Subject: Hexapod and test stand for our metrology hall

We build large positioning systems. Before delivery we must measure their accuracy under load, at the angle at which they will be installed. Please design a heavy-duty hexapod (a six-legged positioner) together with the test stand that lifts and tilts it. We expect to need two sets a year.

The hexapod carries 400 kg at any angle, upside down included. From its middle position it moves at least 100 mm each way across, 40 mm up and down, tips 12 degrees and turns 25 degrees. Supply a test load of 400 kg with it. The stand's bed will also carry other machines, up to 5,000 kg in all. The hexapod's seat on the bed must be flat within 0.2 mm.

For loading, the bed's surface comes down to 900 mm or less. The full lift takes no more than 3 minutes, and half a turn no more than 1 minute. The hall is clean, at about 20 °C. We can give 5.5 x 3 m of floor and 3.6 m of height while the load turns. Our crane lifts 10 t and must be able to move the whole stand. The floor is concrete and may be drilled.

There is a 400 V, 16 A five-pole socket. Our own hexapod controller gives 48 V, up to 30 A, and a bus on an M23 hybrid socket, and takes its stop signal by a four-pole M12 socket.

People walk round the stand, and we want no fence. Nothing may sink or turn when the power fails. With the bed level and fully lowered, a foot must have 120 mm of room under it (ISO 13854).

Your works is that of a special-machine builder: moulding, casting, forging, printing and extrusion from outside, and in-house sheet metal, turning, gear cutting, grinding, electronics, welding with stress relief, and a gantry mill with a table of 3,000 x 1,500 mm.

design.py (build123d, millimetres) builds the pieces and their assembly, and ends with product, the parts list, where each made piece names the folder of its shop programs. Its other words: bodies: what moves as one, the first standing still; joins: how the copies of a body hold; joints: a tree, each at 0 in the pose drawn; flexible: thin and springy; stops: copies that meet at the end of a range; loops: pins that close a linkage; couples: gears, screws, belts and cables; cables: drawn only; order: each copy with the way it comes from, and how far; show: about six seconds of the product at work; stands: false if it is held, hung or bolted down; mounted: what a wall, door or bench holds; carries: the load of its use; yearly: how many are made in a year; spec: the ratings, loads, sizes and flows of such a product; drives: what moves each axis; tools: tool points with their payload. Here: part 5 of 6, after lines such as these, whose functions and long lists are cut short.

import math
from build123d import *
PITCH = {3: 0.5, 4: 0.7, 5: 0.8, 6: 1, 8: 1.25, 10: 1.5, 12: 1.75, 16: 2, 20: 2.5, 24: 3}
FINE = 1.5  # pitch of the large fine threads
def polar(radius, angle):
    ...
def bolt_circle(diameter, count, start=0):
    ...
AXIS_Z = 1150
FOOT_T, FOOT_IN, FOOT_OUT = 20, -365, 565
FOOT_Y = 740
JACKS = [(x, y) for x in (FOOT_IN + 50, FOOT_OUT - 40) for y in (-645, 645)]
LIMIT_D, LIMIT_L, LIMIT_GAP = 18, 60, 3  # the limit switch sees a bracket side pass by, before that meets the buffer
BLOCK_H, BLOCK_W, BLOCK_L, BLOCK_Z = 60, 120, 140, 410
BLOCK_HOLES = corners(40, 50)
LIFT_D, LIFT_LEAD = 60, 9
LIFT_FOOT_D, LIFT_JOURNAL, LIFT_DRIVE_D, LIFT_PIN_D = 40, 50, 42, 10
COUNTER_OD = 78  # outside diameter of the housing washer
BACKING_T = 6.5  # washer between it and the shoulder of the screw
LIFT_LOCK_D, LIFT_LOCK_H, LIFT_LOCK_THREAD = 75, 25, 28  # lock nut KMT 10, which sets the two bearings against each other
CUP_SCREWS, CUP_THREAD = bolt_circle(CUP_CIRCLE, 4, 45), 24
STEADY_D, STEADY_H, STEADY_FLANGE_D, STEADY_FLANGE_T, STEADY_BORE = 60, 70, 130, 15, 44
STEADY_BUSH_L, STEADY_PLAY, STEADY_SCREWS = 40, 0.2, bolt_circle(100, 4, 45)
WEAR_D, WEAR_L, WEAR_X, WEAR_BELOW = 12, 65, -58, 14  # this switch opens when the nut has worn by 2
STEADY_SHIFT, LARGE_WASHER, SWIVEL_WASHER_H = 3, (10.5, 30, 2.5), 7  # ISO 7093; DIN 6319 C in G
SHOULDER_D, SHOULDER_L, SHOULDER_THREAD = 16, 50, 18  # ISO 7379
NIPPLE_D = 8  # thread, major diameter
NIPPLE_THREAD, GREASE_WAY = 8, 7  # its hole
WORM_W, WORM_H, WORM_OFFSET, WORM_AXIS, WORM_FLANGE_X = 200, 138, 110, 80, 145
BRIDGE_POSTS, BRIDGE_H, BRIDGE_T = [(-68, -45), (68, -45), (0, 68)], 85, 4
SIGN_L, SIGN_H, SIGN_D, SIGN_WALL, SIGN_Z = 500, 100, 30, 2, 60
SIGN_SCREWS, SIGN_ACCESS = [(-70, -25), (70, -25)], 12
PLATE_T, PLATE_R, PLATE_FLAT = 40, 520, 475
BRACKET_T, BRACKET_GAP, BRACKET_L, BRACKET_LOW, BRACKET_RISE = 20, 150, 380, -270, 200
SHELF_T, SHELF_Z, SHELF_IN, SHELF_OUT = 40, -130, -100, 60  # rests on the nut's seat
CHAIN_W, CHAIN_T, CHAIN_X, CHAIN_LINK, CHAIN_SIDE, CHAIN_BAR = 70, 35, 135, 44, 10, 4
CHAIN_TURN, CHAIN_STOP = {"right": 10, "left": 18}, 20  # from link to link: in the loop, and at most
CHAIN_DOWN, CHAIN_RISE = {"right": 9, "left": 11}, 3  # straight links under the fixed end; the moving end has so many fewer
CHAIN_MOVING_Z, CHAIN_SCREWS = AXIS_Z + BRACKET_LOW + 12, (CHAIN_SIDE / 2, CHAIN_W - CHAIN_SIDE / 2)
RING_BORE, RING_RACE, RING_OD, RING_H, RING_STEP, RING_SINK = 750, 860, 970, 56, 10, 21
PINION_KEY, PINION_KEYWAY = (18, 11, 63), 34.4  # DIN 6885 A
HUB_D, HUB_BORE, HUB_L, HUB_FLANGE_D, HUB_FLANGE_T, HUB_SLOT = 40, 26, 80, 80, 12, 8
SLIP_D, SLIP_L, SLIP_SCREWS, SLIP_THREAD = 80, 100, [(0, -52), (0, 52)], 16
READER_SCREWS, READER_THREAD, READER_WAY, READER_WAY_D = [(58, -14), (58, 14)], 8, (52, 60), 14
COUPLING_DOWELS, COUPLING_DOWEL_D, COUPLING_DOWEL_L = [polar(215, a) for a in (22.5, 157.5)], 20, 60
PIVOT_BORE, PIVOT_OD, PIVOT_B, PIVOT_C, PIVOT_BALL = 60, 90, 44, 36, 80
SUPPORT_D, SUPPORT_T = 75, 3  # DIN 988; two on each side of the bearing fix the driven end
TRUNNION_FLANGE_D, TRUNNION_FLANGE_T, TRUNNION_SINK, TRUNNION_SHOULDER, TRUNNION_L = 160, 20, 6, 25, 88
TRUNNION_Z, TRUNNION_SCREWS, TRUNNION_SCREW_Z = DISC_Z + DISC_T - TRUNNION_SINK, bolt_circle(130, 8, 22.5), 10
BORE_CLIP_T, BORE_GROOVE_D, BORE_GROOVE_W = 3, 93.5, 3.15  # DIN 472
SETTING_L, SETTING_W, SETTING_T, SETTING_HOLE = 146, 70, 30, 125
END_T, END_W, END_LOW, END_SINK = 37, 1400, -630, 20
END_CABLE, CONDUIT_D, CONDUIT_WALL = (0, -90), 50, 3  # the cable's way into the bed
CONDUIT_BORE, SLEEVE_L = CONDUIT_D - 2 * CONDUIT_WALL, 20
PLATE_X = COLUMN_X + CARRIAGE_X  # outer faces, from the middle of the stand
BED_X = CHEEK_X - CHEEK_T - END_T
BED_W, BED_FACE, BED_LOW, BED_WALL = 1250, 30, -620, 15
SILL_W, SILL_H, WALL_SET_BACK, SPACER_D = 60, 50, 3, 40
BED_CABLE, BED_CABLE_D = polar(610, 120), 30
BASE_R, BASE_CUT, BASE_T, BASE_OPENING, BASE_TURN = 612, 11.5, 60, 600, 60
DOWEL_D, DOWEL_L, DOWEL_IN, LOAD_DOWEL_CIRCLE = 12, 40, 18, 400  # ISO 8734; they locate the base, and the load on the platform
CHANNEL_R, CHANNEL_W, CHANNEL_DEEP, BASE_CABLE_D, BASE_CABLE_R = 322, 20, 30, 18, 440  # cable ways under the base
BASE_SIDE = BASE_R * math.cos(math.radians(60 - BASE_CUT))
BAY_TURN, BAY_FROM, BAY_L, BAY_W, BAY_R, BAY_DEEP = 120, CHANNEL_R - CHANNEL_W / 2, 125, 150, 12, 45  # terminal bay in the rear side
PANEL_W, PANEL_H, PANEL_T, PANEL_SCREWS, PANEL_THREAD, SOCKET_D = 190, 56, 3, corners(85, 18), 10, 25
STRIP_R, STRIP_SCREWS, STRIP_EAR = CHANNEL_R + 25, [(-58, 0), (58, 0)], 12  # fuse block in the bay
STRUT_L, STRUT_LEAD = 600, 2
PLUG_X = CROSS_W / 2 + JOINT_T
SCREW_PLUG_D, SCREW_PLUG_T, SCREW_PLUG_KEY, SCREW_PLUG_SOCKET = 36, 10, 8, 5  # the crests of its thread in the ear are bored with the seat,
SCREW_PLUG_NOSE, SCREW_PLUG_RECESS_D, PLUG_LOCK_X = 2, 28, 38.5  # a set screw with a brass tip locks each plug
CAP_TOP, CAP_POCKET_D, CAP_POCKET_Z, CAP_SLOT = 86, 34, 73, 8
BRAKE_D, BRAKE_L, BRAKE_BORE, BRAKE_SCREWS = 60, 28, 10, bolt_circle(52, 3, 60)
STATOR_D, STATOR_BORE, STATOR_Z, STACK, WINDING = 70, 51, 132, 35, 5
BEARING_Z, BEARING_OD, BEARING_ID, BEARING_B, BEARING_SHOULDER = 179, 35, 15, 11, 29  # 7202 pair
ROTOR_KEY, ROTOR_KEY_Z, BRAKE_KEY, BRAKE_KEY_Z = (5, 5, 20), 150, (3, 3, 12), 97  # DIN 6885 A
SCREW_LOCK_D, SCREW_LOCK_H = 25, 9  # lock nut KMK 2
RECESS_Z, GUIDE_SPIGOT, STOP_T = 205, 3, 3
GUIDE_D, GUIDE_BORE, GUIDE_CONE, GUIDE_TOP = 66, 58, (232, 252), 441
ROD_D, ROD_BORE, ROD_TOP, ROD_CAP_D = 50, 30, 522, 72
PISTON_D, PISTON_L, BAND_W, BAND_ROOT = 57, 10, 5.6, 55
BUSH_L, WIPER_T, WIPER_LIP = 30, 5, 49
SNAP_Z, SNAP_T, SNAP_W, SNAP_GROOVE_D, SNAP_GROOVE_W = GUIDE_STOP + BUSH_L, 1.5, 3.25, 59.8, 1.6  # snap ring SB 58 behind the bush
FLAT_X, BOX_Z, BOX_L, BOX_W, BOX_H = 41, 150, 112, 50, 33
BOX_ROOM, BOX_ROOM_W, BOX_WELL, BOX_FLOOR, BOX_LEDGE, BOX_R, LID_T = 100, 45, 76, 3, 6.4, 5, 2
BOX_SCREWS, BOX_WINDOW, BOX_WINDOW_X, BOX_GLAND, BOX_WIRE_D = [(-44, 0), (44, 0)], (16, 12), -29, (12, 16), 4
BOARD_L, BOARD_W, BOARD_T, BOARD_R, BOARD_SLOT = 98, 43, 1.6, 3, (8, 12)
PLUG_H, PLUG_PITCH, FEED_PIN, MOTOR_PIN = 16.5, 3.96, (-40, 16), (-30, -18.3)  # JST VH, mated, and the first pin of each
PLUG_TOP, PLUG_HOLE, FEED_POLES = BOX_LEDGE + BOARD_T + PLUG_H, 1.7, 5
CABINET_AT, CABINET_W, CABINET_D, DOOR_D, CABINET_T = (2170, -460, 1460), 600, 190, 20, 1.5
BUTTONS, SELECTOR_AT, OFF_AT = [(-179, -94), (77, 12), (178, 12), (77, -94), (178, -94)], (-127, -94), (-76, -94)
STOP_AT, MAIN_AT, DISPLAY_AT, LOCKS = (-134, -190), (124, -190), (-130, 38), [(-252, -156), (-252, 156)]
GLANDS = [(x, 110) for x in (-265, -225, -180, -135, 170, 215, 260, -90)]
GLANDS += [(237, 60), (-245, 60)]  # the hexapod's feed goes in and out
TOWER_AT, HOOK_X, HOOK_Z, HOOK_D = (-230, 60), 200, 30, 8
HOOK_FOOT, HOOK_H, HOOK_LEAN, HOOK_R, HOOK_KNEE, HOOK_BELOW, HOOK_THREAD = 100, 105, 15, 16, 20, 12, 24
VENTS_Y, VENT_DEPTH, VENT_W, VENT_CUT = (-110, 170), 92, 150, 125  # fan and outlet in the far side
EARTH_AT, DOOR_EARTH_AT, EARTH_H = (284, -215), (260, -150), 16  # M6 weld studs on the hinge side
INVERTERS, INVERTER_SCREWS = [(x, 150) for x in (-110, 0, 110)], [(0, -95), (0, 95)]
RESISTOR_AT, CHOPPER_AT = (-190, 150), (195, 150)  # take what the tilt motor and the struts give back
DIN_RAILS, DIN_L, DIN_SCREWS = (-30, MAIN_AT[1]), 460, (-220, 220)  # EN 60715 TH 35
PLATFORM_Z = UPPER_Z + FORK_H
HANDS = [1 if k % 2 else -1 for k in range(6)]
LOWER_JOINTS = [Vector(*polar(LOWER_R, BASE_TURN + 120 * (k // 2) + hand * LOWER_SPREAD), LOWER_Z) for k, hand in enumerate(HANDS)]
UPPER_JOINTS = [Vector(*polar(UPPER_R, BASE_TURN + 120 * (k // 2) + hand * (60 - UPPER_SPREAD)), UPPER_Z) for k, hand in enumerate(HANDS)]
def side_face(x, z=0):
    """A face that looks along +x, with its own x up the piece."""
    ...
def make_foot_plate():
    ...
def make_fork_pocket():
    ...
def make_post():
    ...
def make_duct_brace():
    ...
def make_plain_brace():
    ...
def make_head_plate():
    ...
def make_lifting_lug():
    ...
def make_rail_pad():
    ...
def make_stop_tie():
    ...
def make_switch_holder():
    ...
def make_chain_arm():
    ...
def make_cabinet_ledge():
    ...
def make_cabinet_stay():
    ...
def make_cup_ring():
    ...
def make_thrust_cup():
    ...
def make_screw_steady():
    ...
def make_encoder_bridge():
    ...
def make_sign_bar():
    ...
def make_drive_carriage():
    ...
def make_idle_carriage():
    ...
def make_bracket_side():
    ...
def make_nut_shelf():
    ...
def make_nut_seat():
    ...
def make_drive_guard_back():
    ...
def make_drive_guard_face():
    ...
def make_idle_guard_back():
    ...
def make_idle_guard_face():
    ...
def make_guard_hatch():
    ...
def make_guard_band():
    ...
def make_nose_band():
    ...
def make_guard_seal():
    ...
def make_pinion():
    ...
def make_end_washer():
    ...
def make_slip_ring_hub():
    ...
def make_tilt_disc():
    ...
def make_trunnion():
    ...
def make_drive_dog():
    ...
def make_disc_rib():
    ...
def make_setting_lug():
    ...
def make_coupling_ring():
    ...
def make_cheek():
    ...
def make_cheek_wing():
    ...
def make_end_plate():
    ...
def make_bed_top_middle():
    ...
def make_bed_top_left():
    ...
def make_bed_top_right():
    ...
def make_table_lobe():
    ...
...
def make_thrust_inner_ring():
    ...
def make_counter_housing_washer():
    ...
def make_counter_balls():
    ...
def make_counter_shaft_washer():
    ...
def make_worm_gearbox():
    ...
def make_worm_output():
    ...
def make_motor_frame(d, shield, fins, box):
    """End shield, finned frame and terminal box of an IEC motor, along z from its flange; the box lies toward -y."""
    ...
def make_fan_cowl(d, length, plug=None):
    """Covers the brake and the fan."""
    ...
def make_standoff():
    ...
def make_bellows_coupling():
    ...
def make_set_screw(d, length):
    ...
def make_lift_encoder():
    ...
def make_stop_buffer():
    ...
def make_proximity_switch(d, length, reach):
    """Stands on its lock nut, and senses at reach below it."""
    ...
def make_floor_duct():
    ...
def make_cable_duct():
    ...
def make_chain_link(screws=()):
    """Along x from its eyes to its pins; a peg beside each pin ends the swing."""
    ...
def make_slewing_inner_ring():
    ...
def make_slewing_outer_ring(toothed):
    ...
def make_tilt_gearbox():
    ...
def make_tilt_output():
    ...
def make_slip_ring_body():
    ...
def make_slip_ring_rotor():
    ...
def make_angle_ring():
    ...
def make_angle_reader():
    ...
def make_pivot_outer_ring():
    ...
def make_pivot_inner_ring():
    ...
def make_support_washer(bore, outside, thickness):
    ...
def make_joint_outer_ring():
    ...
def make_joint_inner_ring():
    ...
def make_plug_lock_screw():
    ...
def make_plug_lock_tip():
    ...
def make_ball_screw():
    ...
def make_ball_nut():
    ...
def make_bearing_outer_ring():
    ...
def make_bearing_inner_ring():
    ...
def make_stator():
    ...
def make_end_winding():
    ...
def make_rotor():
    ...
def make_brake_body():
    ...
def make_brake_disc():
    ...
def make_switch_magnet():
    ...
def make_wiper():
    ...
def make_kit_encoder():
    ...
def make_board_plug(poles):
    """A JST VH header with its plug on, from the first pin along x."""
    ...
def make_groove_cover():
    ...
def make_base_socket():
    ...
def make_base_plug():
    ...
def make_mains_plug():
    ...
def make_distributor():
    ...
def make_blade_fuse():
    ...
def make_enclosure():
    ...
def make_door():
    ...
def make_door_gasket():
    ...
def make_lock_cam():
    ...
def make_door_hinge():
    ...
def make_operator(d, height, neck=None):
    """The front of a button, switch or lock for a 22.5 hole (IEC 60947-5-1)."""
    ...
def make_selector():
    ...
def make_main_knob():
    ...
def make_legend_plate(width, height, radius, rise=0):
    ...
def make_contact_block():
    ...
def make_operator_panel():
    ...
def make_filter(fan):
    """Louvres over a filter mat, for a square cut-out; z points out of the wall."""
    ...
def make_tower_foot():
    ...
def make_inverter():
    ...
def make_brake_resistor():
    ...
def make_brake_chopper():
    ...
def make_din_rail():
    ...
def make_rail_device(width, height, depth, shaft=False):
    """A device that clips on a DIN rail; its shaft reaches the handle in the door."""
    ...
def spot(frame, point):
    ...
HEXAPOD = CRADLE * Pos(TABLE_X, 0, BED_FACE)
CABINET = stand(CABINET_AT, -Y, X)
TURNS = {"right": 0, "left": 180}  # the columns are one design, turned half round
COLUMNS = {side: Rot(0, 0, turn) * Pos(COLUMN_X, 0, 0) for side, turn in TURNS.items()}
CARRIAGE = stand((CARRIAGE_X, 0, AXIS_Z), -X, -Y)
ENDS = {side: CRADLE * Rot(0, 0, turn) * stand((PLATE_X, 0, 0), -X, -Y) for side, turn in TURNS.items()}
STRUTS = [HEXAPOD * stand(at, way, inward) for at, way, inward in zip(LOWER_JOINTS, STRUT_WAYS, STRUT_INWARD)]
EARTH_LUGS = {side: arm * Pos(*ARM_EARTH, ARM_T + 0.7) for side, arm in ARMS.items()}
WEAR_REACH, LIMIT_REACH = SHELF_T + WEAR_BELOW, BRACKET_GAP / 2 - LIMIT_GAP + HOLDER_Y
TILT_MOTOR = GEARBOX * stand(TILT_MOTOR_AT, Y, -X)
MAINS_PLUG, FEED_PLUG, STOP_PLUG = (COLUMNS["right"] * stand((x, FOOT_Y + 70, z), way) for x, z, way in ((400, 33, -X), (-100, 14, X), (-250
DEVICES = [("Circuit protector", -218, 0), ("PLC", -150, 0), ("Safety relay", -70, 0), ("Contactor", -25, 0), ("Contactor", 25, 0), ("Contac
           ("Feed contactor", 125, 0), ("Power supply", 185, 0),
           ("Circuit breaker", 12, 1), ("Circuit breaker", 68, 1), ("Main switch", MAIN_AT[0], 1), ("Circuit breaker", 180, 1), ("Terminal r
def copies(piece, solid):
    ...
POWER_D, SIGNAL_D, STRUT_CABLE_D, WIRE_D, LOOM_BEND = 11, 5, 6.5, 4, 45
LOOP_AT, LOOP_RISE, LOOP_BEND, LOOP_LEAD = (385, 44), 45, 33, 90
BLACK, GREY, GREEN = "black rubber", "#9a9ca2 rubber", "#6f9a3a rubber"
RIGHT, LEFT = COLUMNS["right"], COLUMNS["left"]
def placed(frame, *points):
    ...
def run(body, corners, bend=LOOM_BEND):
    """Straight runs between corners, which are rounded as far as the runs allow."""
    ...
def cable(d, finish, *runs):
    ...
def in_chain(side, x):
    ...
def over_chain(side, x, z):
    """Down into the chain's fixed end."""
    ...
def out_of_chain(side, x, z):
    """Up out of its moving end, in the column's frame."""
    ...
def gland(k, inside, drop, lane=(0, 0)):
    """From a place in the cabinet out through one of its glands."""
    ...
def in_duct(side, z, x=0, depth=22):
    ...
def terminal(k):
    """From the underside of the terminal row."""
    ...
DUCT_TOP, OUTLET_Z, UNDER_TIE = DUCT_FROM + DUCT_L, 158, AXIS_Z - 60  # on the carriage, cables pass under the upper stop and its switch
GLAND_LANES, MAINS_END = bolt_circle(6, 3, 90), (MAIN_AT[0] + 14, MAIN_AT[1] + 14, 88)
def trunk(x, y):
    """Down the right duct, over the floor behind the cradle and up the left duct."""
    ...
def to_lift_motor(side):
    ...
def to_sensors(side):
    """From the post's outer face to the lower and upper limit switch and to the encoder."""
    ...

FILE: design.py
def stand_cables():
    outlets = [[(x, y - 86, OUTLET_Z), (x, -95, OUTLET_Z)] for x, y in INVERTERS]
    cable(12, BLACK, run("frame", gland(6, [MAINS_END, (*MAINS_END[:2], 168), (GLANDS[6][0], -198, 168)], 150) + placed(RIGHT, (540, -560, 600), (525, -500, 130), (550, -380, 27), (550, FOOT_Y + 70, 27))
                         + placed(MAINS_PLUG, (0, 0, -60), (0, 0, 40))))
    cable(POWER_D, GREY, run("frame", gland(5, [*outlets[2], (GLANDS[5][0] + 10, -110, OUTLET_Z)], 75) + placed(RIGHT, (450, -410, 1085)) + to_lift_motor("right")))
    cable(POWER_D, BLACK, run("frame", gland(4, [*outlets[1], (GLANDS[4][0], -150, 115)], 68) + trunk(6, 0) + placed(LEFT, (450, -470, 1170)) + to_lift_motor("left")))
    box = spot(TILT_MOTOR, (-55, -140, 105))
    cable(POWER_D, GREY, run("frame", gland(3, outlets[0], 68) + trunk(-6, 0) + placed(LEFT, (290, -480, 1120)) + over_chain("left", 0, 1120)), in_chain("left", 0),
          run("carriages", placed(LEFT, *out_of_chain("left", 0, AXIS_Z + 20), (box[0], 425, AXIS_Z + 20), (box[0], 425, box[2]), box)))
    cable(7, BLACK, run("carriages", placed(LEFT * TILT_MOTOR, (25, -135, 335), (85, -135, 335), (85, -135, 175), (55, -135, 175))))
    for k, (right, left, aside) in enumerate(zip(to_sensors("right"), to_sensors("left"), ((0, -9), (-3, 9.5), (3, 9.5)))):
        cable(SIGNAL_D, GREY, run("frame", gland(1, terminal(1 + k), 90 - 8 * k, GLAND_LANES[k]) + right))
        cable(SIGNAL_D, GREY, run("frame", gland(2, terminal(4 + k), 85 - 7 * k, GLAND_LANES[k]) + trunk(*aside) + placed(LEFT, (280, -500, 1140 + 7 * k), (110, -440, 1140 + 7 * k)) + left))
    lugs = {side: placed(COLUMNS[side] * EARTH_LUGS[side], (0, 60, 3), (0, 10, 3)) for side in TURNS}
    cable(WIRE_D, GREEN, run("frame", gland(7, terminal(7), 50, GLAND_LANES[1]) + lugs["right"], 20))
    cable(WIRE_D, GREEN, run("frame", gland(7, terminal(8), 80, GLAND_LANES[2]) + trunk(6, -9) + placed(LEFT, (350, -510, 1160), (260, -470, 1170)) + lugs["left"]))

    ways = {"right": gland(0, terminal(9), 80, GLAND_LANES[2]), "left": gland(7, terminal(10), 70, GLAND_LANES[0]) + trunk(-6, -9) + placed(LEFT, (280, -490, 1105))}
    for side, way in ways.items():  # wear switches
        x, y, top = CHAIN_X + CHAIN_W / 2 - 10, -LIFT_D / 2 - 14, AXIS_Z + SHELF_Z + WEAR_L - WEAR_BELOW
        cable(SIGNAL_D, GREY, run("frame", way + over_chain(side, -10, 1105)), in_chain(side, -10),
              run("carriages", placed(COLUMNS[side], *out_of_chain(side, -10, AXIS_Z + 15), (x, y, AXIS_Z + 15), (x, y, UNDER_TIE), (WEAR_X, y, UNDER_TIE), (WEAR_X, 0, UNDER_TIE), (WEAR_X, 0, top))))

    # the right chain: the angle reader, and the hexapod's feed up to the slip ring
    beside, reader = BRACKET_GAP / 2 - 23, [(READER_WAY[0], y, z) for y, z in ((READER_WAY[1], -40), (READER_WAY[1], 65), (5, 65), (5, PLATE_T + 10))]
    cable(SIGNAL_D, GREY, run("frame", gland(0, terminal(0), 95, GLAND_LANES[0]) + over_chain("right", -18, 1095)), in_chain("right", -18),
          run("carriages", placed(RIGHT, *out_of_chain("right", -18, AXIS_Z + 25), (CHAIN_X + 17, -beside, AXIS_Z + 25), (CHAIN_X + 17, -beside, UNDER_TIE), (-60, -beside, UNDER_TIE)) + placed(RIGHT * CARRIAGE, *reader)))
    coil = [(300 + x, 120 + y, FOOT_T + 7 + 3.2 * k) for k in range(14) for x, y in [polar(150, 225 + 90 * k)]]
    feed = placed(FEED_PLUG, (0, 0, 20), (0, 0, 270)) + placed(RIGHT, (170, 660, 70), (170, 560, 130), (170, 330, 130), (170, 200, 27), *coil[:-1], (360, -100, 80), (290, -330, 152), (290, -520, 152)) + in_duct("right", 50, -16, 9) + in_duct("right", DUCT_TOP + 42, -16, 9)
    contactor, = (x for piece, x, _ in DEVICES if piece == "Feed contactor")
    inward, onward = (gland(k, [(x, DIN_RAILS[0] - 39, 80), (x, -128, 80), (GLANDS[k][0], -128, 80)], 65) for k, x in ((8, contactor + 10), (9, contactor - 10)))
    cable(POWER_D, BLACK, run("frame", feed + inward[::-1], 105))
    cable(POWER_D, BLACK, run("frame", onward + over_chain("right", 14, 1095)), in_chain("right", 14),
          run("carriages", placed(RIGHT, *out_of_chain("right", 14, AXIS_Z + 55), (CHAIN_X + 55, 30, AXIS_Z + 55), (CHAIN_X + 45, 20, UNDER_TIE), (90, beside, UNDER_TIE), (35, beside, UNDER_TIE), (-10, beside, AXIS_Z - 25)) + placed(RIGHT * CARRIAGE, (-28, -10, -SLIP_L - 25), (-28, -10, -SLIP_L))))
    cable(SIGNAL_D, GREY, run("frame", gland(0, [(-76, -79.5, 79), (-76, -110, 79), (-76, -110, 110)], 110, GLAND_LANES[1]) + placed(RIGHT, (330, -560, 1100)) + in_duct("right", DUCT_TOP + 40, 18, 8)
                              + in_duct("right", 25, 18, 8) + placed(RIGHT, (505, -500, 130), (505, -350, 60), (400, -300, 23), (130, -260, 23), (130, 250, 23), (130, 335, 125), (130, 555, 125), (130, 680, 24), (-100, 700, 24), (-140, 780, 24))
                              + placed(STOP_PLUG, (0, 0, -40), (0, 0, 20))))
    under = END_CABLE[1] - BED_FACE
    bed = placed(HEXAPOD, (BED_CABLE[0], END_CABLE[0], under), (*BED_CABLE, under), (*BED_CABLE, BASE_T / 2 + SOCKET_AT[1]))
    cable(POWER_D, BLACK, run("cradle", placed(ENDS["right"], (0, 0, PLATE_T + RING_H - HUB_L), (0, 0, TRUNNION_Z + TRUNNION_L + 14), (*END_CABLE, PLATE_X - BED_X - END_T - 10)) + bed
                              + placed(HEXAPOD * PANEL_PLANE.location, (*SOCKET_AT, PANEL_T + 29)), 36))


def hexapod_cables():
    bay = HEXAPOD * Rot(0, 0, BAY_TURN)
    cable(8, BLACK, run("cradle", placed(bay, *[(r, 0, z) for r, z in ((BASE_SIDE - 11, 23), (BASE_SIDE - 20, 23), (STRIP_R + 22, 35), (STRIP_R + 12, 35))]), 26))
    for n, (frame, hand) in enumerate(zip(STRUTS, HANDS), 1):
        body, box = f"strut {n}", frame * side_face(FLAT_X, BOX_Z).location
        turn = (BASE_TURN + 120 * ((n - 1) // 2) - BAY_TURN + 180) % 360 - 180  # of its corner, from the terminal bay
        far, upper = abs(turn) == 180, hand > 0
        sense, tier = -hand if far else math.copysign(1, turn), 2 if far else int(upper)
        hole, depth = BASE_CABLE_R + 3.6 - 7.2 * upper, 4 + 7.5 * upper
        loop_z = BASE_T + LOOP_RISE + hole - BASE_CABLE_R
        loop = [(LOOP_AT[0] + x, hand * (LOOP_AT[1] + y), loop_z) for x, y in (polar(1.3 * LOOP_BEND, a) for a in (105, 170, 235))]
        slack = run("cradle", placed(box, (-BOX_ROOM / 2, *BOX_GLAND), (-BOX_L / 2 - LOOP_LEAD, *BOX_GLAND))
                    + placed(bay * Rot(0, 0, turn), *loop, (hole, 0, loop_z), (hole, 0, BASE_T)), LOOP_BEND)
        down = placed(bay * Rot(0, 0, turn), (hole, 0, BASE_T - 10), (hole, 0, depth), (CHANNEL_R, 0, depth))
        channel = [(*polar(CHANNEL_R, sense * a), 4 + 7.5 * tier) for a in range(abs(turn) - 10, 12, -10)]
        end = [(CHANNEL_R - 2, sense * (35 + 15 * tier), 4 + 7.5 * tier), (STRIP_R - 12, sense * (15 + 15 * tier), 33)]
        cable(STRUT_CABLE_D, GREY, [[body, *point[1:]] for point in slack[:3]], slack[4:], run("cradle", down + placed(bay, *channel, *end), 20))
        crimp, over = PLUG_TOP - 3, PLUG_TOP + 5.5
        for k, (y, z) in enumerate(bolt_circle(3, FEED_POLES, 180)):  # its cores: release line, bus pair, ground and 48 V
            x, y, z, rise, aside = FEED_PIN[0] + k * PLUG_PITCH, BOX_GLAND[0] + y, BOX_GLAND[1] + z, 5 - BOX_ROOM / 2, 6 + 2 * k
            way = [(-BOX_ROOM / 2, y, z), (rise, y, z), (rise, aside, over), (x, FEED_PIN[1], over), (x, FEED_PIN[1], crimp)]
            cable(1.6, ("white rubber", GREY, GREY, BLACK, "red rubber")[k], run(body, placed(box, *way), 5))
        for k in range(3):  # phases
            x, r, y = BOX_WINDOW_X + 1 - 1.9 * k, -9.5 - 2 * k, MOTOR_PIN[1] + k * PLUG_PITCH
            way = [(STATOR_Z - WINDING - BOX_Z, -4, r), (x, -4, r), (x, -4, 12), (x - 2 * k, -3, over), (MOTOR_PIN[0], y, over), (MOTOR_PIN[0], y, crimp)]
            cable(1.6, ("red rubber", BLACK, "white rubber")[k], run(body, placed(box, *way), 5))
        for d, way in ((2, [(STATOR_Z - WINDING - BOX_Z, 3, -11.5), (-29, 3, -11.5), (-29, 3, 14), (-20.5, 4, 13.4)]),  # Hall sensors
                       (2, [(-72, 2.8, -33), (-68, 2.8, -28), (-68, 2.8, -7.9), (-31.5, 2.8, -7.9), (-31.5, 2.8, 19), (-21, 0, 13.4)]),  # encoder
                       *[(1.1, [(CAP_TOP + BRAKE_L - BOX_Z, y, -15), (-31, y, -15), (-31, y, 17), (-40 - y, y - 6, 17), (-43.5 - y, -16.5, 13)]) for y in (-0.7, 0.6)],  # brake
                       (2, [(42.5, 14, 13.4), (47, *BOX_GLAND), (58, *BOX_GLAND), (71, 0, 16), (70, 0, -8.2), (76.3, 0, -8.2)])):  # switch board
            cable(d, GREY, run(body, placed(box, *way), 3.05 * d))


def cabinet_wires():
    def jumper(start, end, height, finish=BLACK, d=WIRE_D):
        cable(d, finish, run("frame", placed(CABINET, start, (*start[:2], height), (*end[:2], height), end), 3.1 * d))

    def to_inverter(start, x, height, finish=BLACK, d=WIRE_D):
        cable(d, finish, run("frame", placed(CABINET, start, (*start[:2], height), (x, 45, height), (x, INVERTERS[0][1] - 86, height)), 3.1 * d))

    upper, lower = DIN_RAILS
    at = {piece: [x for name, x, _ in DEVICES if name == piece] for piece, _, _ in DEVICES}
    plc, relay, supply, protector, feed = (at[piece][0] for piece in ("PLC", "Safety relay", "Power supply", "Circuit protector", "Feed contactor"))
    door_back = CABINET_D + DOOR_D - CABINET_T
    for k, (breaker, contactor, (inverter, _)) in enumerate(zip(at["Circuit breaker"], at["Contactor"], INVERTERS)):
        jumper((MAIN_AT[0] + (0, -15, 15)[k], lower - 27, 68), (breaker, lower - 34, 70), 108 if k == 0 else 96)
        jumper((breaker + 4, lower + 34, 70), (contactor + 10, upper - 31, 88), 104 + 12 * (k // 2) * 2)
        to_inverter((contactor + 10, upper + 31, 88), inverter + 15, 104 + 24 * (k // 2))
        jumper((relay + 6 * k - 6, upper - 30 - 6 * k, 112), (contactor - 12, upper - 31, 88), 124 + 4 * k, GREY, 2.5)  # coil
        to_inverter((relay + 6 * k - 6, upper + 30, 112), inverter - 10, 124 + 4 * k, GREY, 2.5)  # torque off
        to_inverter((plc + 15 * k, upper + 42 - 6 * k, 75), inverter - 24, (88, 140, 144)[k], GREY, 3)  # bus
    jumper((at["Circuit breaker"][2] + 20, lower + 34, 70), (supply + 30, upper - 50, 120), 150)
    jumper((supply - 20, upper - 56, 120), (protector, upper - 40, 88), 146, "red rubber")
    jumper((protector, upper - 28, 88), (-200, lower + 25, 46), 104, "red rubber")
    jumper((relay + 6, upper - 24, 112), (feed - 12, upper - 31, 88), 140, GREY, 2.5)  # coil
    jumper((plc + 40, upper - 42, 75), (relay - 6, upper - 38, 112), 122, GREY, 2.5)  # the PLC's safe outputs
    jumper((-150, lower + 25, 46), (plc, upper - 42, 75), 90, "red rubber")
    jumper((-90, lower + 25, 46), (relay - 6, upper - 44, 112), 126, "red rubber", 2.5)
    cable(WIRE_D, BLACK, run("frame", placed(CABINET, (INVERTERS[0][0] - 36, 200, 90), (RESISTOR_AT[0], 200, 90), (RESISTOR_AT[0], 200, 42)), 20))
    cable(6, BLACK, run("frame", placed(CABINET, (feed, upper - 31, 88), (feed, upper - 31, 114), (feed + 15, 44, 100), (CHOPPER_AT[0], 44, 100), (CHOPPER_AT[0], CHOPPER_AT[1] - 86, 100)), 19))
    cable(3, GREY, run("frame", placed(CABINET, (protector, upper + 36, 88), (protector, upper + 36, 148), (270, upper + 36, 148), (270, VENTS_Y[0] + 60, 148)), 10))  # fan

    # the door's wires hang in a loop beside the hinges
    loom_y, loop_x, back_y = -41, 232, -104
    sources = [([(x, y + math.copysign(20, loom_y - y)), (x, loom_y)], plc - 45 + 12 * k, GREY, 2) for k, (x, y) in enumerate([*BUTTONS, SELECTOR_AT, OFF_AT])]
    sources += [([(STOP_AT[0] + 15, STOP_AT[1]), (-40, STOP_AT[1]), (-40, loom_y)], relay + 6, "#f0c814 rubber", 3),
                ([(DISPLAY_AT[0], DISPLAY_AT[1] - 40.5), (DISPLAY_AT[0], loom_y)], plc + 45, GREY, 3)]
    for k, (start, x, finish, d) in enumerate(sources):
        high, far, low = door_back - 40 + 3 * k, 110 + 3 * k, 70 - 3 * k
        way = [*[(*p, high) for p in start], (loop_x, loom_y, high), (loop_x, far, high), (loop_x, far, low), (loop_x, back_y, low), (x, back_y, low), (x, upper - 50, low)]
        cable(d, finish, run("frame", placed(CABINET, *way), 15 + 3 * k))

    x, y = EARTH_AT
    jumper(MAINS_END, (x, y, CABINET_T + EARTH_H), 102, GREEN)  # leaves the mains cable's sheath at the main switch
    cable(WIRE_D, GREEN, run("frame", placed(CABINET, (x, y - 3, 9), (x, -282, 9), (-40, -282, 9), (-40, -282, 36), (-40, lower - 28, 36)), 13))
    cable(WIRE_D, GREEN, run("frame", placed(CABINET, (x, y + 3, 9), (x, 60, 9), (DOOR_EARTH_AT[0], 60, 172), (*DOOR_EARTH_AT, 172), (*DOOR_EARTH_AT, door_back - EARTH_H)), 20))
    cable(SIGNAL_D, GREY, run("frame", placed(CABINET, (TOWER_AT[0], CABINET_W / 2 + 20, TOWER_AT[1]), (TOWER_AT[0], 70, TOWER_AT[1]), (plc - 45, 50, 60), (plc - 45, upper + 50, 60)), 16))


stand_cables()
hexapod_cables()
cabinet_wires()


if __name__ == "__main__":
    assembly = Compound(children=[
        *copies("Foot plate", make_foot_plate()),  # Foot plate
        *copies("Fork pocket", make_fork_pocket()),  # Fork pocket
        *copies("Post", make_post()),  # Post
        *copies("Rail pad", make_rail_pad()),  # Rail pad
        *copies("Stop tie", make_stop_tie()),  # Stop tie
        *copies("Switch holder", make_switch_holder()),  # Switch holder
        *copies("Duct brace", make_duct_brace()),  # Duct brace
        *copies("Plain brace", make_plain_brace()),  # Plain brace
        *copies("Head plate", make_head_plate()),  # Head plate
        *copies("Lifting lug", make_lifting_lug()),  # Lifting lug
        *copies("Chain arm", make_chain_arm()),  # Chain arm
        *copies("Cabinet ledge", make_cabinet_ledge()),  # Cabinet ledge
        *copies("Cabinet stay", make_cabinet_stay()),  # Cabinet stay
        *copies("Sign bar", make_sign_bar()),  # Sign bar
        *copies("Drive carriage", make_drive_carriage()),  # Drive carriage
        *copies("Idle carriage", make_idle_carriage()),  # Idle carriage
        *copies("Bracket side", make_bracket_side()),  # Bracket side
        *copies("Nut shelf", make_nut_shelf()),  # Nut shelf
        *copies("Drive guard back", make_drive_guard_back()),  # Drive guard back
        *copies("Idle guard back", make_idle_guard_back()),  # Idle guard back
        *copies("Drive guard face", make_drive_guard_face()),  # Drive guard face
        *copies("Idle guard face", make_idle_guard_face()),  # Idle guard face
        *copies("Guard band", make_guard_band()),  # Guard band
        *copies("Nose band", make_nose_band()),  # Nose band
        *copies("Guard hatch", make_guard_hatch()),  # Guard hatch
        *copies("Tilt disc", make_tilt_disc()),  # Tilt disc
        *copies("Disc rib", make_disc_rib()),  # Disc rib
        *copies("Cheek", make_cheek()),  # Cheek
        *copies("Cheek wing", make_cheek_wing()),  # Cheek wing
        *copies("End plate", make_end_plate()),  # End plate
        *copies("Bed wall", make_bed_wall()),  # Bed wall
        *copies("Bed floor", make_bed_floor()),  # Bed floor
        *copies("Bed sill", make_bed_sill()),  # Bed sill
        *copies("Bed rib", make_bed_rib()),  # Bed rib
        *copies("Bed conduit", make_bed_conduit()),  # Bed conduit
        *copies("Table gusset", make_table_gusset()),  # Table gusset
        *copies("Gusset cleat", make_gusset_cleat()),  # Gusset cleat
        *copies("Table apron", make_table_apron()),  # Table apron
        *copies("Bed top middle", make_bed_top_middle()),  # Bed top middle
        *copies("Bed top left", make_bed_top_left()),  # Bed top left
        *copies("Bed top right", make_bed_top_right()),  # Bed top right
        *copies("Table lobe", make_table_lobe()),  # Table lobe
        *copies("Setting lug", make_setting_lug()),  # Setting lug
        *copies("Coupling ring", make_coupling_ring()),  # Coupling ring
        *copies("Trunnion", make_trunnion()),  # Trunnion
        *copies("Drive dog", make_drive_dog()),  # Drive dog
        *copies("Guard seal", make_guard_seal()),  # Guard seal
        *copies("Thrust cup", make_thrust_cup()),  # Thrust cup
        *copies("Cup ring", make_cup_ring()),  # Cup ring
        *copies("Nut seat", make_nut_seat()),  # Nut seat
        *copies("Screw steady", make_screw_steady()),  # Screw steady
        *copies("Encoder bridge", make_encoder_bridge()),  # Encoder bridge
        *copies("Pinion", make_pinion()),  # Pinion
        *copies("End washer", make_end_washer()),  # End washer
        *copies("Slip ring hub", make_slip_ring_hub()),  # Slip ring hub
        *copies("Mounting plate", make_mounting_plate()),  # Mounting plate
        *copies("Cable hook", make_cable_hook()),  # Cable hook
        *copies("Hexapod base", make_hexapod_base()),  # Hexapod base
        *copies("Connector panel", make_connector_panel()),  # Connector panel
        *copies("Platform", make_platform()),  # Platform
        *copies("Test weight", make_test_weight()),  # Test weight
        *copies("Weight shim", make_weight_shim()),  # Weight shim
        *copies("Plate fork", make_plate_fork()),  # Plate fork
        *copies("Strut fork", make_strut_fork()),  # Strut fork
        *copies("Joint cross", make_joint_cross()),  # Joint cross
        *copies("Through pin", make_through_pin()),  # Through pin
        *copies("Half pin", make_half_pin()),  # Half pin
        *copies("Screw plug", make_screw_plug()),  # Screw plug
        *copies("Strut cap", make_strut_cap()),  # Strut cap
        *copies("Motor housing", make_motor_housing()),  # Motor housing
        *copies("Bearing cover", make_bearing_cover()),  # Bearing cover
        *copies("Rotor sleeve", make_rotor_sleeve()),  # Rotor sleeve
        *copies("Guide tube", make_guide_tube()),  # Guide tube
        *copies("Rod", make_rod()),  # Rod
        *copies("Rod cap", make_rod_cap()),  # Rod cap
        *copies("Strut box", make_strut_box()),  # Strut box
        *copies("Box lid", make_box_lid()),  # Box lid
        *copies("Drive board", make_drive_board()),  # Drive board
        *copies("Switch board", make_switch_board()),  # Switch board
        *copies("Rail", make_rail()),  # Rail
        *copies("Runner block", make_runner_block()),  # Runner block
        *copies("Lift screw", make_lift_screw()),  # Lift screw
        *copies("Lift nut", make_lift_nut()),  # Lift nut
        *copies("Safety nut", make_safety_nut()),  # Safety nut
        *copies("Steady bush", make_bush(LIFT_FOOT_D, STEADY_BORE, STEADY_BUSH_L)),  # Steady bush
        *copies("Thrust bearing outer ring", make_thrust_outer_ring()),  # Thrust bearing outer ring
        *copies("Thrust bearing inner ring", make_thrust_inner_ring()),  # Thrust bearing inner ring
        *copies("Counter bearing housing washer", make_counter_housing_washer()),  # Counter bearing housing washer
        *copies("Counter bearing balls", make_counter_balls()),  # Counter bearing balls
        *copies("Counter bearing shaft washer", make_counter_shaft_washer()),  # Counter bearing shaft washer
        *copies("Backing washer", make_support_washer(LIFT_JOURNAL + 0.05, COUNTER_OD, BACKING_T)),  # Backing washer
        *copies("Lock nut KMT10", make_slotted_nut(LIFT_JOURNAL, LIFT_LOCK_D, LIFT_LOCK_H)),  # Lock nut KMT10
        *copies("Swivel washer", make_swivel_washer()),  # Swivel washer
        *copies("Large washer M10", make_ring(*LARGE_WASHER)),  # Large washer M10
        *copies("Shoulder screw", make_shoulder_screw()),  # Shoulder screw
        *copies("Key 12x8x100", make_key(*LIFT_KEY)),  # Key 12x8x100
        *copies("Lift gearbox", make_worm_gearbox()),  # Lift gearbox
        *copies("Lift output", make_worm_output()),  # Lift output
        *copies("Lift motor", make_motor_frame(186, 60, 190, (105, 105, 50))),  # Lift motor
        *copies("Lift motor cowl", make_fan_cowl(196, 140)),  # Lift motor cowl
        *copies("Standoff", make_standoff()),  # Standoff
        *copies("Bellows coupling", make_bellows_coupling()),  # Bellows coupling
        *copies("Set screw M4x8", make_set_screw(4, 8)),  # Set screw M4x8
        *copies("Nut M8", make_nut(8, 13, 6.8)),  # Nut M8
        *copies("Window bolt", make_hex_bolt(20, 130)),  # Window bolt
        *copies("Lift encoder", make_lift_encoder()),  # Lift encoder
        *copies("Lift encoder shaft", make_pin(LIFT_PIN_D, 56)),  # Lift encoder shaft
        *copies("Stop buffer", make_stop_buffer()),  # Stop buffer
        *copies("Proximity switch", make_proximity_switch(LIMIT_D, LIMIT_L, LIMIT_REACH)),  # Proximity switch
        *copies("Wear switch", make_proximity_switch(WEAR_D, WEAR_L, WEAR_REACH)),  # Wear switch
        *copies("Grease nipple", make_grease_nipple()),  # Grease nipple
        *copies("Floor anchor", make_pin(20, 55)),  # Floor anchor
        *copies("Washer M20", make_ring(21, 37, 3)),  # Washer M20
        *copies("Nut M16", make_nut(16, 24, 14.8)),  # Nut M16
        *copies("Nut M20", make_nut(20, 30, 18)),  # Nut M20
        *copies("Cable duct", make_cable_duct()),  # Cable duct
        *copies("Floor duct", make_floor_duct()),  # Floor duct
        *copies("Chain link", make_chain_link()),  # Chain link
        *copies("Chain end", make_chain_link(CHAIN_SCREWS)),  # Chain end
        *copies("Stop plug", make_bush(5, 15, 45)),  # Stop plug
        *copies("Mains plug", make_mains_plug()),  # Mains plug
        *copies("Drive inner ring", make_slewing_inner_ring()),  # Drive inner ring
        *copies("Drive outer ring", make_slewing_outer_ring(True)),  # Drive outer ring
        *copies("Idle inner ring", make_slewing_inner_ring()),  # Idle inner ring
        *copies("Idle outer ring", make_slewing_outer_ring(False)),  # Idle outer ring
        *copies("Pivot outer ring", make_pivot_outer_ring()),  # Pivot outer ring
        *copies("Pivot inner ring", make_pivot_inner_ring()),  # Pivot inner ring
        *copies("Support washer", make_support_washer(PIVOT_BORE + 0.1, SUPPORT_D, SUPPORT_T)),  # Support washer
        *copies("Shaft circlip", make_shaft_circlip()),  # Shaft circlip
        *copies("Bore circlip", make_open_ring(BORE_GROOVE_D, 6.5, BORE_CLIP_T, 30, 8.6)),  # Bore circlip
        *copies("Dowel 20x60", make_pin(COUPLING_DOWEL_D, COUPLING_DOWEL_L)),  # Dowel 20x60
        *copies("Dowel 12x40", make_pin(DOWEL_D, DOWEL_L)),  # Dowel 12x40
        *copies("Sill spacer", make_ring(17, SPACER_D, WALL_SET_BACK)),  # Sill spacer
        *copies("Access plug", make_access_plug()),  # Access plug
        *copies("Tilt gearbox", make_tilt_gearbox()),  # Tilt gearbox
        *copies("Tilt output", make_tilt_output()),  # Tilt output
        *copies("Tilt motor", make_motor_frame(180, 60, 160, (110, 145, 85))),  # Tilt motor
        *copies("Tilt motor cowl", make_fan_cowl(190, 240, 70)),  # Tilt motor cowl
        *copies("Key 18x11x63", make_key(*PINION_KEY)),  # Key 18x11x63
        *copies("Slip ring", make_slip_ring_body()),  # Slip ring
        *copies("Slip ring rotor", make_slip_ring_rotor()),  # Slip ring rotor
        *copies("Angle ring", make_angle_ring()),  # Angle ring
        *copies("Angle reader", make_angle_reader()),  # Angle reader
        *copies("Joint bearing outer ring", make_joint_outer_ring()),  # Joint bearing outer ring
        *copies("Joint bearing inner ring", make_joint_inner_ring()),  # Joint bearing inner ring
        *copies("Plug lock screw", make_plug_lock_screw()),  # Plug lock screw
        *copies("Plug lock tip", make_plug_lock_tip()),  # Plug lock tip
        *copies("Ball screw", make_ball_screw()),  # Ball screw
        *copies("Ball nut", make_ball_nut()),  # Ball nut
        *copies("Screw bearing outer ring", make_bearing_outer_ring()),  # Screw bearing outer ring
        *copies("Screw bearing inner ring", make_bearing_inner_ring()),  # Screw bearing inner ring
        *copies("Lock nut KMK2", make_slotted_nut(BEARING_ID, SCREW_LOCK_D, SCREW_LOCK_H)),  # Lock nut KMK2
        *copies("Key 5x5x20", make_key(*ROTOR_KEY)),  # Key 5x5x20
        *copies("Key 3x3x12", make_key(*BRAKE_KEY)),  # Key 3x3x12
        *copies("Stator", make_stator()),  # Stator
        *copies("End winding", make_end_winding()),  # End winding
        *copies("Rotor", make_rotor()),  # Rotor
        *copies("Brake", make_brake_body()),  # Brake
        *copies("Brake disc", make_brake_disc()),  # Brake disc
        *copies("Strut encoder", make_kit_encoder()),  # Strut encoder
        *copies("Encoder magnet", make_pin(8, 2.5)),  # Encoder magnet
        *copies("Switch magnet", make_switch_magnet()),  # Switch magnet
        *copies("Stop ring", make_ring(ROD_D, PISTON_D, STOP_T)),  # Stop ring
        *copies("Guide band", make_ring(BAND_ROOT, GUIDE_BORE - 0.06, BAND_W)),  # Guide band
        *copies("Rod bush", make_bush(ROD_D, GUIDE_BORE + 0.04, BUSH_L)),  # Rod bush
        *copies("Snap ring", make_open_ring(SNAP_GROOVE_D, SNAP_W, SNAP_T, 25)),  # Snap ring
        *copies("Wiper", make_wiper()),  # Wiper
        *copies("Groove cover", make_groove_cover()),  # Groove cover
        *copies("Lead bush", make_ring(2.2, BOX_WIRE_D, (BOX_L - BOX_ROOM) / 2)),  # Lead bush
        *copies("Conduit sleeve", make_bush(POWER_D + 1, CONDUIT_BORE, SLEEVE_L)),  # Conduit sleeve
        *copies("Bed sleeve", make_bush(POWER_D + 1, BED_CABLE_D, SLEEVE_L)),  # Bed sleeve
        *copies("Base sleeve", make_bush(BASE_CABLE_D - 4, BASE_CABLE_D, BASE_T - CHANNEL_DEEP)),  # Base sleeve
        *copies("Reader sleeve", make_bush(SIGNAL_D + 1, READER_WAY_D, SLEEVE_L)),  # Reader sleeve
        *copies("Small cable clip", make_cable_clip(SIGNAL_D)),  # Small cable clip
        *copies("Large cable clip", make_cable_clip(POWER_D)),  # Large cable clip
        *copies("Toothed washer", make_ring(6.4, 11, 0.7)),  # Toothed washer
        *copies("Earth lug", make_earth_lug()),  # Earth lug
        *copies("Filter fan", make_filter(True)),  # Filter fan
        *copies("Outlet filter", make_filter(False)),  # Outlet filter
        *copies("Gland M12", make_gland(12, 15, 22)),  # Gland M12
        *copies("Board spacer", make_ring(3.2, 6, BOX_H - BOX_LEDGE - BOARD_T)),  # Board spacer
        *copies("Feed plug", make_board_plug(FEED_POLES)),  # Feed plug
        *copies("Motor plug", make_board_plug(3)),  # Motor plug
        *copies("Distributor", make_distributor()),  # Distributor
        *copies("Blade fuse", make_blade_fuse()),  # Blade fuse
        *copies("Release fuse", make_blade_fuse()),  # Release fuse
        *copies("Base socket", make_base_socket()),  # Base socket
        *copies("Socket nut", make_nut(SOCKET_D, 30, 4)),  # Socket nut
        *copies("Base plug", make_base_plug()),  # Base plug
        *copies("Enclosure", make_enclosure()),  # Enclosure
        *copies("Door", make_door()),  # Door
        *copies("Door gasket", make_door_gasket()),  # Door gasket
        *copies("Door hinge", make_door_hinge()),  # Door hinge

        *copies("Tapping screw 4.2x9.5", make_tapping_screw()),  # Tapping screw 4.2x9.5
        *copies("Operator panel", make_operator_panel()),  # Operator panel
        *copies("Legend plate", make_legend_plate(32, 52, 4, 10)),  # Legend plate
        *copies("Push button", make_operator(29, 10)),  # Push button
        *copies("Selector switch", make_selector()),  # Selector switch
        *copies("Off button", make_operator(29, 10)),  # Off button
        *copies("Contact block", make_contact_block()),  # Contact block
        *copies("Stop collar", make_legend_plate(60, 60, 29.9)),  # Stop collar
        *copies("Emergency stop", make_operator(40, 40, 28)),  # Emergency stop
        *copies("Main switch plate", make_legend_plate(68, 68, 5)),  # Main switch plate
        *copies("Main switch knob", make_main_knob()),  # Main switch knob
        *copies("Main switch", make_rail_device(50, 62, 70, shaft=True)),  # Main switch
        *copies("Lock plate", make_legend_plate(32, 42, 8)),  # Lock plate
        *copies("Lock insert", make_operator(26, 5)),  # Lock insert
        *copies("Lock cam", make_lock_cam()),  # Lock cam
        *copies("Gland M20", make_gland(20, 26, 28)),  # Gland M20
        *copies("Gland nut", make_nut(20, 26, 5)),  # Gland nut
        *copies("Tower foot", make_tower_foot()),  # Tower foot
        *copies("Tower lamp", make_pin(70, 65)),  # Tower lamp
        *copies("Tower sounder", make_pin(70, 65)),  # Tower sounder
        *copies("Ring nut M22", make_nut(22, 27, 6)),  # Ring nut M22
        *copies("Inverter", make_inverter()),  # Inverter
        *copies("Brake resistor", make_brake_resistor()),  # Brake resistor
        *copies("Brake chopper", make_brake_chopper()),  # Brake chopper
        *copies("DIN rail", make_din_rail()),  # DIN rail
        *copies("PLC", make_rail_device(110, 100, 77)),  # PLC
        *copies("Safety relay", make_rail_device(22.5, 99, 114)),  # Safety relay
        *copies("Contactor", make_rail_device(45, 78, 90)),  # Contactor
        *copies("Feed contactor", make_rail_device(45, 78, 90)),  # Feed contactor
        *copies("Circuit protector", make_rail_device(22.5, 90, 90)),  # Circuit protector
        *copies("Power supply", make_rail_device(70, 124, 122)),  # Power supply
        *copies("Circuit breaker", make_rail_device(54, 85, 72)),  # Circuit breaker
        *copies("Terminal row", make_rail_device(210, 56, 48)),  # Terminal row
        *copies("Cap screw M3x10", make_cap_screw(3, 10)),  # Cap screw M3x10
        *copies("Cap screw M3x16", make_cap_screw(3, 16)),  # Cap screw M3x16
        *copies("Cap screw M3x35", make_cap_screw(3, 35)),  # Cap screw M3x35
        *copies("Cap screw M3x40", make_cap_screw(3, 40)),  # Cap screw M3x40
        *copies("Cap screw M4x8", make_cap_screw(4, 8)),  # Cap screw M4x8
        *copies("Cap screw M4x10", make_cap_screw(4, 10)),  # Cap screw M4x10
        *copies("Cap screw M4x12", make_cap_screw(4, 12)),  # Cap screw M4x12
        *copies("Cap screw M4x20", make_cap_screw(4, 20)),  # Cap screw M4x20
        *copies("Cap screw M5x8", make_cap_screw(5, 8)),  # Cap screw M5x8
        *copies("Cap screw M5x45", make_cap_screw(5, 45)),  # Cap screw M5x45
        *copies("Cap screw M6x10", make_cap_screw(6, 10)),  # Cap screw M6x10
        *copies("Cap screw M6x12", make_cap_screw(6, 12)),  # Cap screw M6x12
        *copies("Cap screw M6x20", make_cap_screw(6, 20)),  # Cap screw M6x20
        *copies("Cap screw M6x60", make_cap_screw(6, 60)),  # Cap screw M6x60
        *copies("Cap screw M6x150", make_cap_screw(6, 150)),  # Cap screw M6x150
        *copies("Cap screw M8x12", make_cap_screw(8, 12)),  # Cap screw M8x12
        *copies("Cap screw M10x35", make_cap_screw(10, 35)),  # Cap screw M10x35
        *copies("Cap screw M10x80", make_cap_screw(10, 80)),  # Cap screw M10x80
        *copies("Cap screw M12x30", make_cap_screw(12, 30)),  # Cap screw M12x30
        *copies("Cap screw M12x35", make_cap_screw(12, 35)),  # Cap screw M12x35
        *copies("Cap screw M12x40", make_cap_screw(12, 40)),  # Cap screw M12x40
        *copies("Cap screw M12x60", make_cap_screw(12, 60)),  # Cap screw M12x60
        *copies("Cap screw M16x40", make_cap_screw(16, 40)),  # Cap screw M16x40
        *copies("Cap screw M16x50", make_cap_screw(16, 50)),  # Cap screw M16x50
        *copies("Cap screw M20x50", make_cap_screw(20, 50)),  # Cap screw M20x50
        *copies("Countersunk screw M4x16", make_countersunk_screw(4, 16)),  # Countersunk screw M4x16
        *copies("Countersunk screw M12x35", make_countersunk_screw(12, 35)),  # Countersunk screw M12x35
        *copies("Hexagon bolt M16x40", make_hex_bolt(16, 40)),  # Hexagon bolt M16x40
        *copies("Hexagon bolt M16x45", make_hex_bolt(16, 45)),  # Hexagon bolt M16x45
        *copies("Hexagon bolt M20x70", make_hex_bolt(20, 70)),  # Hexagon bolt M20x70
        *copies("Hexagon bolt M20x100", make_hex_bolt(20, 100)),  # Hexagon bolt M20x100
        *copies("Hexagon bolt M24x80", make_hex_bolt(24, 80)),  # Hexagon bolt M24x80
    ])


STEEL, ALUMINIUM, PLATE_ALLOY = "structural steel S355", "aluminium 6061-T6", "aluminium 7075-T6"
BLUE, YELLOW, SILVER, LIGHT_GREY, ANODISED = "#4a6db5 paint", "#e8921e paint", "#b4b5be paint", "#d3d6e0 paint", "#8b8c96 anodised aluminium"
RAIL = "profile rail 45, 2400 long, with two flanged runner blocks of 78 kN"
LEAD_SCREW = "trapezoidal lead screw Tr 60 x 9 with machined ends, bronze flange nut with spherical collar, and safety nut"
THRUST_BEARING = "taper roller bearing 30310, 50 x 110 x 29.25"
COUNTER_BEARING = "thrust ball bearing 51210, 50 x 78 x 22"
LIFT_GEAR_MOTOR = "worm gear motor 400 V 2.2 kW 5 A with brake, 23 to 1, hollow shaft 42 behind a recessed output flange"
LIFT_ENCODER = "absolute multi-turn safety encoder 58, two channels, shaft 10, 24 V"
DRIVE_RING = "four-point slewing ring bearing 860, sealed, 164 outer teeth of module 6"
IDLE_RING = "four-point slewing ring bearing 860, sealed, without teeth"
PIVOT = "spherical plain bearing GE 60 UK-2RS, 60 x 90 x 44, maintenance-free, 345 kN"
TILT_GEAR_MOTOR = "helical bevel gear motor 400 V 1.1 kW 2.6 A with brake of 20 N m, 175 to 1, shaft 60"
SLIP_RING = "slip ring 80, 4 ways of 30 A and 6 for signals"
BALL_SCREW = "ground ball screw 20 x 2 with preloaded flange nut, 11 kN"
SCREW_BEARING = "angular contact ball bearing 7202, 15 x 35 x 11, matched for a preloaded pair"
JOINT_BEARING = "taper roller bearing 30202, 15 x 35 x 11.75, greased, with cover ring"
STRUT_MOTOR = "frameless torque motor 70 x 35, bore 40, 2.4 N m at 4.2 A, 48 V, Hall sensors"
STRUT_BRAKE = "spring-applied servo brake 3.2 N m, 48 V 0.2 A, bore 10, 60 x 28"
ENERGY_CHAIN = "energy chain 70 x 35, pitch 44, radius 125 both ways"
MAIN_SWITCH = "main switch 3 poles, 400 V 32 A, with shaft and lockable door handle"
TOWER = "signal tower 70 with amber lamp and sounder, 24 V"


def made(folder, material, finish, **more):
    return {"folder": folder, "material": material, "finish": finish, **more}


def bought(name, material, finish, grams, threads=None):
    return {"bought": name, "material": material, "finish": finish, "grams": grams, **({"threads": threads} if threads else {})}


def thread(male, d, pitch, z0, z1, x=0, y=0):
    return {"male": male, "d": d, "pitch": pitch, "from": [x, y, z0], "to": [x, y, z1]}


def tapped(d, points, z0, z1):
    return [thread(False, d, PITCH[d], z0, z1, x, y) for x, y in points]


def pose(x=0, y=0, z=0, u=0, v=0, w=0):
    """The changes in the six strut lengths for a move of the platform, as the controller works them out."""
    pivot = Pos(0, 0, PLATFORM_Z)
    move = Pos(x, y, z) * pivot * Rot(u, v, w) * pivot.inverse()
    return {f"strut {k + 1}.slide": round(((move * Pos(high)).position - low).length - STRUT_L, 1) for k, (low, high) in enumerate(zip(LOWER_JOINTS, UPPER_JOINTS))}


def hoist(steps, seconds):
    """The lift, two links' lengths a step: with each, one link of the energy chains goes into the loop and one comes out."""
    moves = []
    for before, step in zip(steps, steps[1:]):
        k, rising = 1 - max(before, step), step > before
        links = {f"{side} chain {CHAIN_DOWN[side] + k + far}": bend * rising for side, turn in CHAIN_TURN.items() for far, bend in ((0, turn), (180 // turn, -turn))}
        moves.append({"move": {"lift": 2 * CHAIN_LINK * step, **links}, "seconds": seconds, "steady": True})
    return moves


OPERATOR_THREAD, RING_NUT_THREAD = thread(True, 22, FINE, 0, -16), thread(False, 22, FINE, 0, 14)
BRASS_TIPPED = "set screw with brass tip M4 x 5, socket 2"
EAR_THREADS = [{"male": False, "d": SCREW_PLUG_D, "pitch": FINE, "from": [s * (PLUG_X + SCREW_PLUG_T), 0, 0], "to": [s * PLUG_X, 0, 0]} for s in (-1, 1)]

product = {
    "name": "Hexapod on a lift and tilt test stand",
    "yearly": 2,
    "pieces": {
        "Foot plate": made("foot_plate", STEEL, BLUE, threads=tapped(16, JACKS, 0, FOOT_T)),
        "Fork pocket": made("fork_pocket", STEEL, BLUE),
        "Post": made("post", STEEL, BLUE),
        "Rail pad": made("rail_pad", STEEL, BLUE),
        "Stop tie": made("stop_tie", STEEL, BLUE),
        "Switch holder": made("switch_holder", STEEL, BLUE),
        "Duct brace": made("duct_brace", STEEL, BLUE),
        "Plain brace": made("plain_brace", STEEL, BLUE),
        "Head plate": made("head_plate", STEEL, BLUE),
        "Lifting lug": made("lifting_lug", STEEL, BLUE),
        "Chain arm": made("chain_arm", STEEL, BLUE),
        "Cabinet ledge": made("cabinet_ledge", STEEL, BLUE),
        "Cabinet stay": made("cabinet_stay", STEEL, BLUE),
        "Sign bar": made("sign_bar", STEEL, BLUE),
        "Drive carriage": made("drive_carriage", STEEL, YELLOW),
        "Idle carriage": made("idle_carriage", STEEL, YELLOW),
        "Bracket side": made("bracket_side", STEEL, YELLOW),
        "Nut shelf": made("nut_shelf", STEEL, YELLOW),
        "Drive guard back": made("drive_guard_back", STEEL, YELLOW),
        "Idle guard back": made("idle_guard_back", STEEL, YELLOW),
        "Drive guard face": made("drive_guard_face", STEEL, YELLOW),
        "Idle guard face": made("idle_guard_face", STEEL, YELLOW),
        "Guard band": made("guard_band", STEEL, YELLOW),
        "Nose band": made("nose_band", STEEL, YELLOW),
        "Guard hatch": made("guard_hatch", STEEL, YELLOW),
        "Tilt disc": made("tilt_disc", STEEL, YELLOW),
        "Disc rib": made("disc_rib", STEEL, YELLOW),
        "Cheek": made("cheek", STEEL, YELLOW),
        "Cheek wing": made("cheek_wing", STEEL, YELLOW),
        "End plate": made("end_plate", STEEL, YELLOW),
        "Bed wall": made("bed_wall", STEEL, YELLOW),
        "Bed floor": made("bed_floor", STEEL, YELLOW),
        "Bed sill": made("bed_sill", STEEL, YELLOW),
        "Bed rib": made("bed_rib", STEEL, YELLOW),
        "Bed conduit": made("bed_conduit", STEEL, YELLOW),
        "Table gusset": made("table_gusset", STEEL, YELLOW),
        "Gusset cleat": made("gusset_cleat", STEEL, YELLOW),
        "Table apron": made("table_apron", STEEL, YELLOW),
        "Bed top middle": made("bed_top_middle", STEEL, "bright steel"),
        "Bed top left": made("bed_top_left", STEEL, "bright steel"),
        "Bed top right": made("bed_top_right", STEEL, "bright steel"),
        "Table lobe": made("table_lobe", STEEL, "bright steel"),
        "Setting lug": made("setting_lug", STEEL, YELLOW, threads=tapped(20, [(0, SETTING_HOLE)], 0, SETTING_T)),
        "Coupling ring": made("coupling_ring", STEEL, "black paint"),
        "Trunnion": made("trunnion", "alloy steel 42CrMo4", "blackened steel"),
        "Drive dog": made("drive_dog", "steel C45", "blackened steel"),
        "Guard seal": made("guard_seal", "rubber NBR", "#2e2c2a rubber"),
        "Thrust cup": made("thrust_cup", "steel C45", "blackened steel"),
        "Cup ring": made("cup_ring", "steel C45", "blackened steel"),
        "Nut seat": made("nut_seat", "alloy steel 42CrMo4", "blackened steel"),
        "Screw steady": made("screw_steady", "steel C45", "blackened steel"),
        "Encoder bridge": made("encoder_bridge", "stainless steel 304", "stainless steel"),
        "Pinion": made("pinion", "case-hardening steel 16MnCr5", "steel"),
        "End washer": made("end_washer", "steel C45", "blackened steel"),
        "Slip ring hub": made("slip_ring_hub", ALUMINIUM, "aluminium"),
        "Mounting plate": made("mounting_plate", "galvanised steel DX51D", "zinc steel"),
        "Cable hook": made("cable_hook", "stainless steel 304", "stainless steel", threads=[{"male": True, "d": HOOK_D, "pitch": PITCH[HOOK_D], "from": [x, -HOOK_BELOW, 0], "to": [x, HOOK_THREAD - HOOK_BELOW, 0]} for x in (-HOOK_FOOT / 2, HOOK_FOOT / 2)]),
        "Hexapod base": made("hexapod_base", PLATE_ALLOY, "aluminium"),
        "Connector panel": made("connector_panel", "aluminium 5052-H32", "aluminium"),
        "Platform": made("platform", PLATE_ALLOY, "aluminium"),
        "Test weight": made("test_weight", STEEL, "#dcdde2 paint"),
        "Weight shim": made("weight_shim", "aluminium 5052-H32", "#55565c paint"),
        "Plate fork": made("plate_fork", "alloy steel 42CrMo4", "blackened steel", threads=EAR_THREADS),
        "Strut fork": made("strut_fork", "alloy steel 42CrMo4", "blackened steel", threads=EAR_THREADS),
        "Joint cross": made("joint_cross", "alloy steel 42CrMo4", "blackened steel"),
        "Through pin": made("through_pin", "bearing steel 100Cr6", "ground steel"),
        "Half pin": made("half_pin", "bearing steel 100Cr6", "ground steel"),
        "Screw plug": made("screw_plug", "stainless steel 303", "stainless steel", threads=[thread(True, SCREW_PLUG_D, FINE, SCREW_PLUG_NOSE, SCREW_PLUG_T)]),
        "Strut cap": made("strut_cap", PLATE_ALLOY, ANODISED),
        "Motor housing": made("motor_housing", ALUMINIUM, "aluminium"),
        "Bearing cover": made("bearing_cover", "alloy steel 42CrMo4", "blackened steel"),
        "Rotor sleeve": made("rotor_sleeve", "stainless steel 303", "stainless steel"),
        "Guide tube": made("guide_tube", ALUMINIUM, ANODISED),
        "Rod": made("rod", "stainless steel 304", "stainless steel"),
        "Rod cap": made("rod_cap", PLATE_ALLOY, ANODISED),
        "Strut box": made("strut_box", ALUMINIUM, "aluminium"),
        "Box lid": made("box_lid", "aluminium 5052-H32", "aluminium"),
        "Drive board": made("drive_board", "FR4", "green plastic"),
        "Switch board": made("switch_board", "FR4", "green plastic"),
        "Rail": bought(RAIL, "bearing steel", "ground steel", 25000),
        "Runner block": bought(RAIL, "bearing steel", "ground steel", 2800, tapped(12, BLOCK_HOLES, BLOCK_H, BLOCK_H - 22)),
        "Lift screw": bought(LEAD_SCREW, "steel C45", "steel", 49000, [thread(True, LIFT_JOURNAL, FINE, LIFT_NUT_Z, LIFT_NUT_Z + LIFT_LOCK_THREAD)]),
        "Lift nut": bought(LEAD_SCREW, "bronze", "bronze", 3900, [{"male": False, "d": NIPPLE_D, "pitch": 1, "from": list(NUT_NIPPLE.origin), "to": list(NUT_NIPPLE.offset(-NIPPLE_THREAD).origin)}]),
        "Safety nut": bought(LEAD_SCREW, "bronze", "bronze", 980),
        "Steady bush": bought("wrapped plain bush 40 x 44 x 40", "bronze", "bronze", 80),
        "Thrust bearing outer ring": bought(THRUST_BEARING, "bearing steel 100Cr6", "ground steel", 412),
        "Thrust bearing inner ring": bought(THRUST_BEARING, "bearing steel 100Cr6 ring and rollers, pressed steel cage", "ground steel", 838),
        "Counter bearing housing washer": bought(COUNTER_BEARING, "bearing steel 100Cr6", "ground steel", 136.9),
        "Counter bearing balls": bought(COUNTER_BEARING, "bearing steel 100Cr6 balls in a pressed steel cage", "bright steel", 92.5),
        "Counter bearing shaft washer": bought(COUNTER_BEARING, "bearing steel 100Cr6", "ground steel", 140.6),
        "Backing washer": bought("hardened and ground washer 50 x 78 x 6.5", "bearing steel 100Cr6", "ground steel", 143),
        "Lock nut KMT10": bought("precision lock nut KMT 10 with locking pins, M50 x 1.5", "steel", "steel", 420, [thread(False, LIFT_JOURNAL, FINE, 0, LIFT_LOCK_H)]),
        "Swivel washer": bought("spherical washer DIN 6319 C 10.5 with wide conical seat G", "hardened steel", "blackened steel", 27),
        "Large washer M10": bought("large washer ISO 7093 M10, 30 x 2.5", "steel", "zinc steel", 12),
        "Shoulder screw": bought("shoulder screw 16 x 50, M12, ISO 7379, 12.9", "alloy steel", "blackened steel", 130, [thread(True, 12, PITCH[12], -SHOULDER_L, -SHOULDER_L - SHOULDER_THREAD)]),
        "Key 12x8x100": bought("parallel key DIN 6885 A 12 x 8 x 100", "steel C45", "steel", 73),
        "Lift gearbox": bought(LIFT_GEAR_MOTOR, "aluminium", SILVER, 24000, tapped(10, CUP_SCREWS, 0, CUP_THREAD) + tapped(6, BRIDGE_POSTS, WORM_H, WORM_H - 14) + [{"male": False, "d": 6, "pitch": 1, "from": [-WORM_W / 2, x, SIGN_Z + y], "to": [14 - WORM_W / 2, x, SIGN_Z + y]} for x, y in SIGN_SCREWS]),
        "Lift output": bought(LIFT_GEAR_MOTOR, "steel shaft, bronze wheel", "bronze", 7000),
        "Lift motor": bought(LIFT_GEAR_MOTOR, "aluminium", "#6d6c72 paint", 21000),
        "Lift motor cowl": bought(LIFT_GEAR_MOTOR, "mild steel", SILVER, 5000),
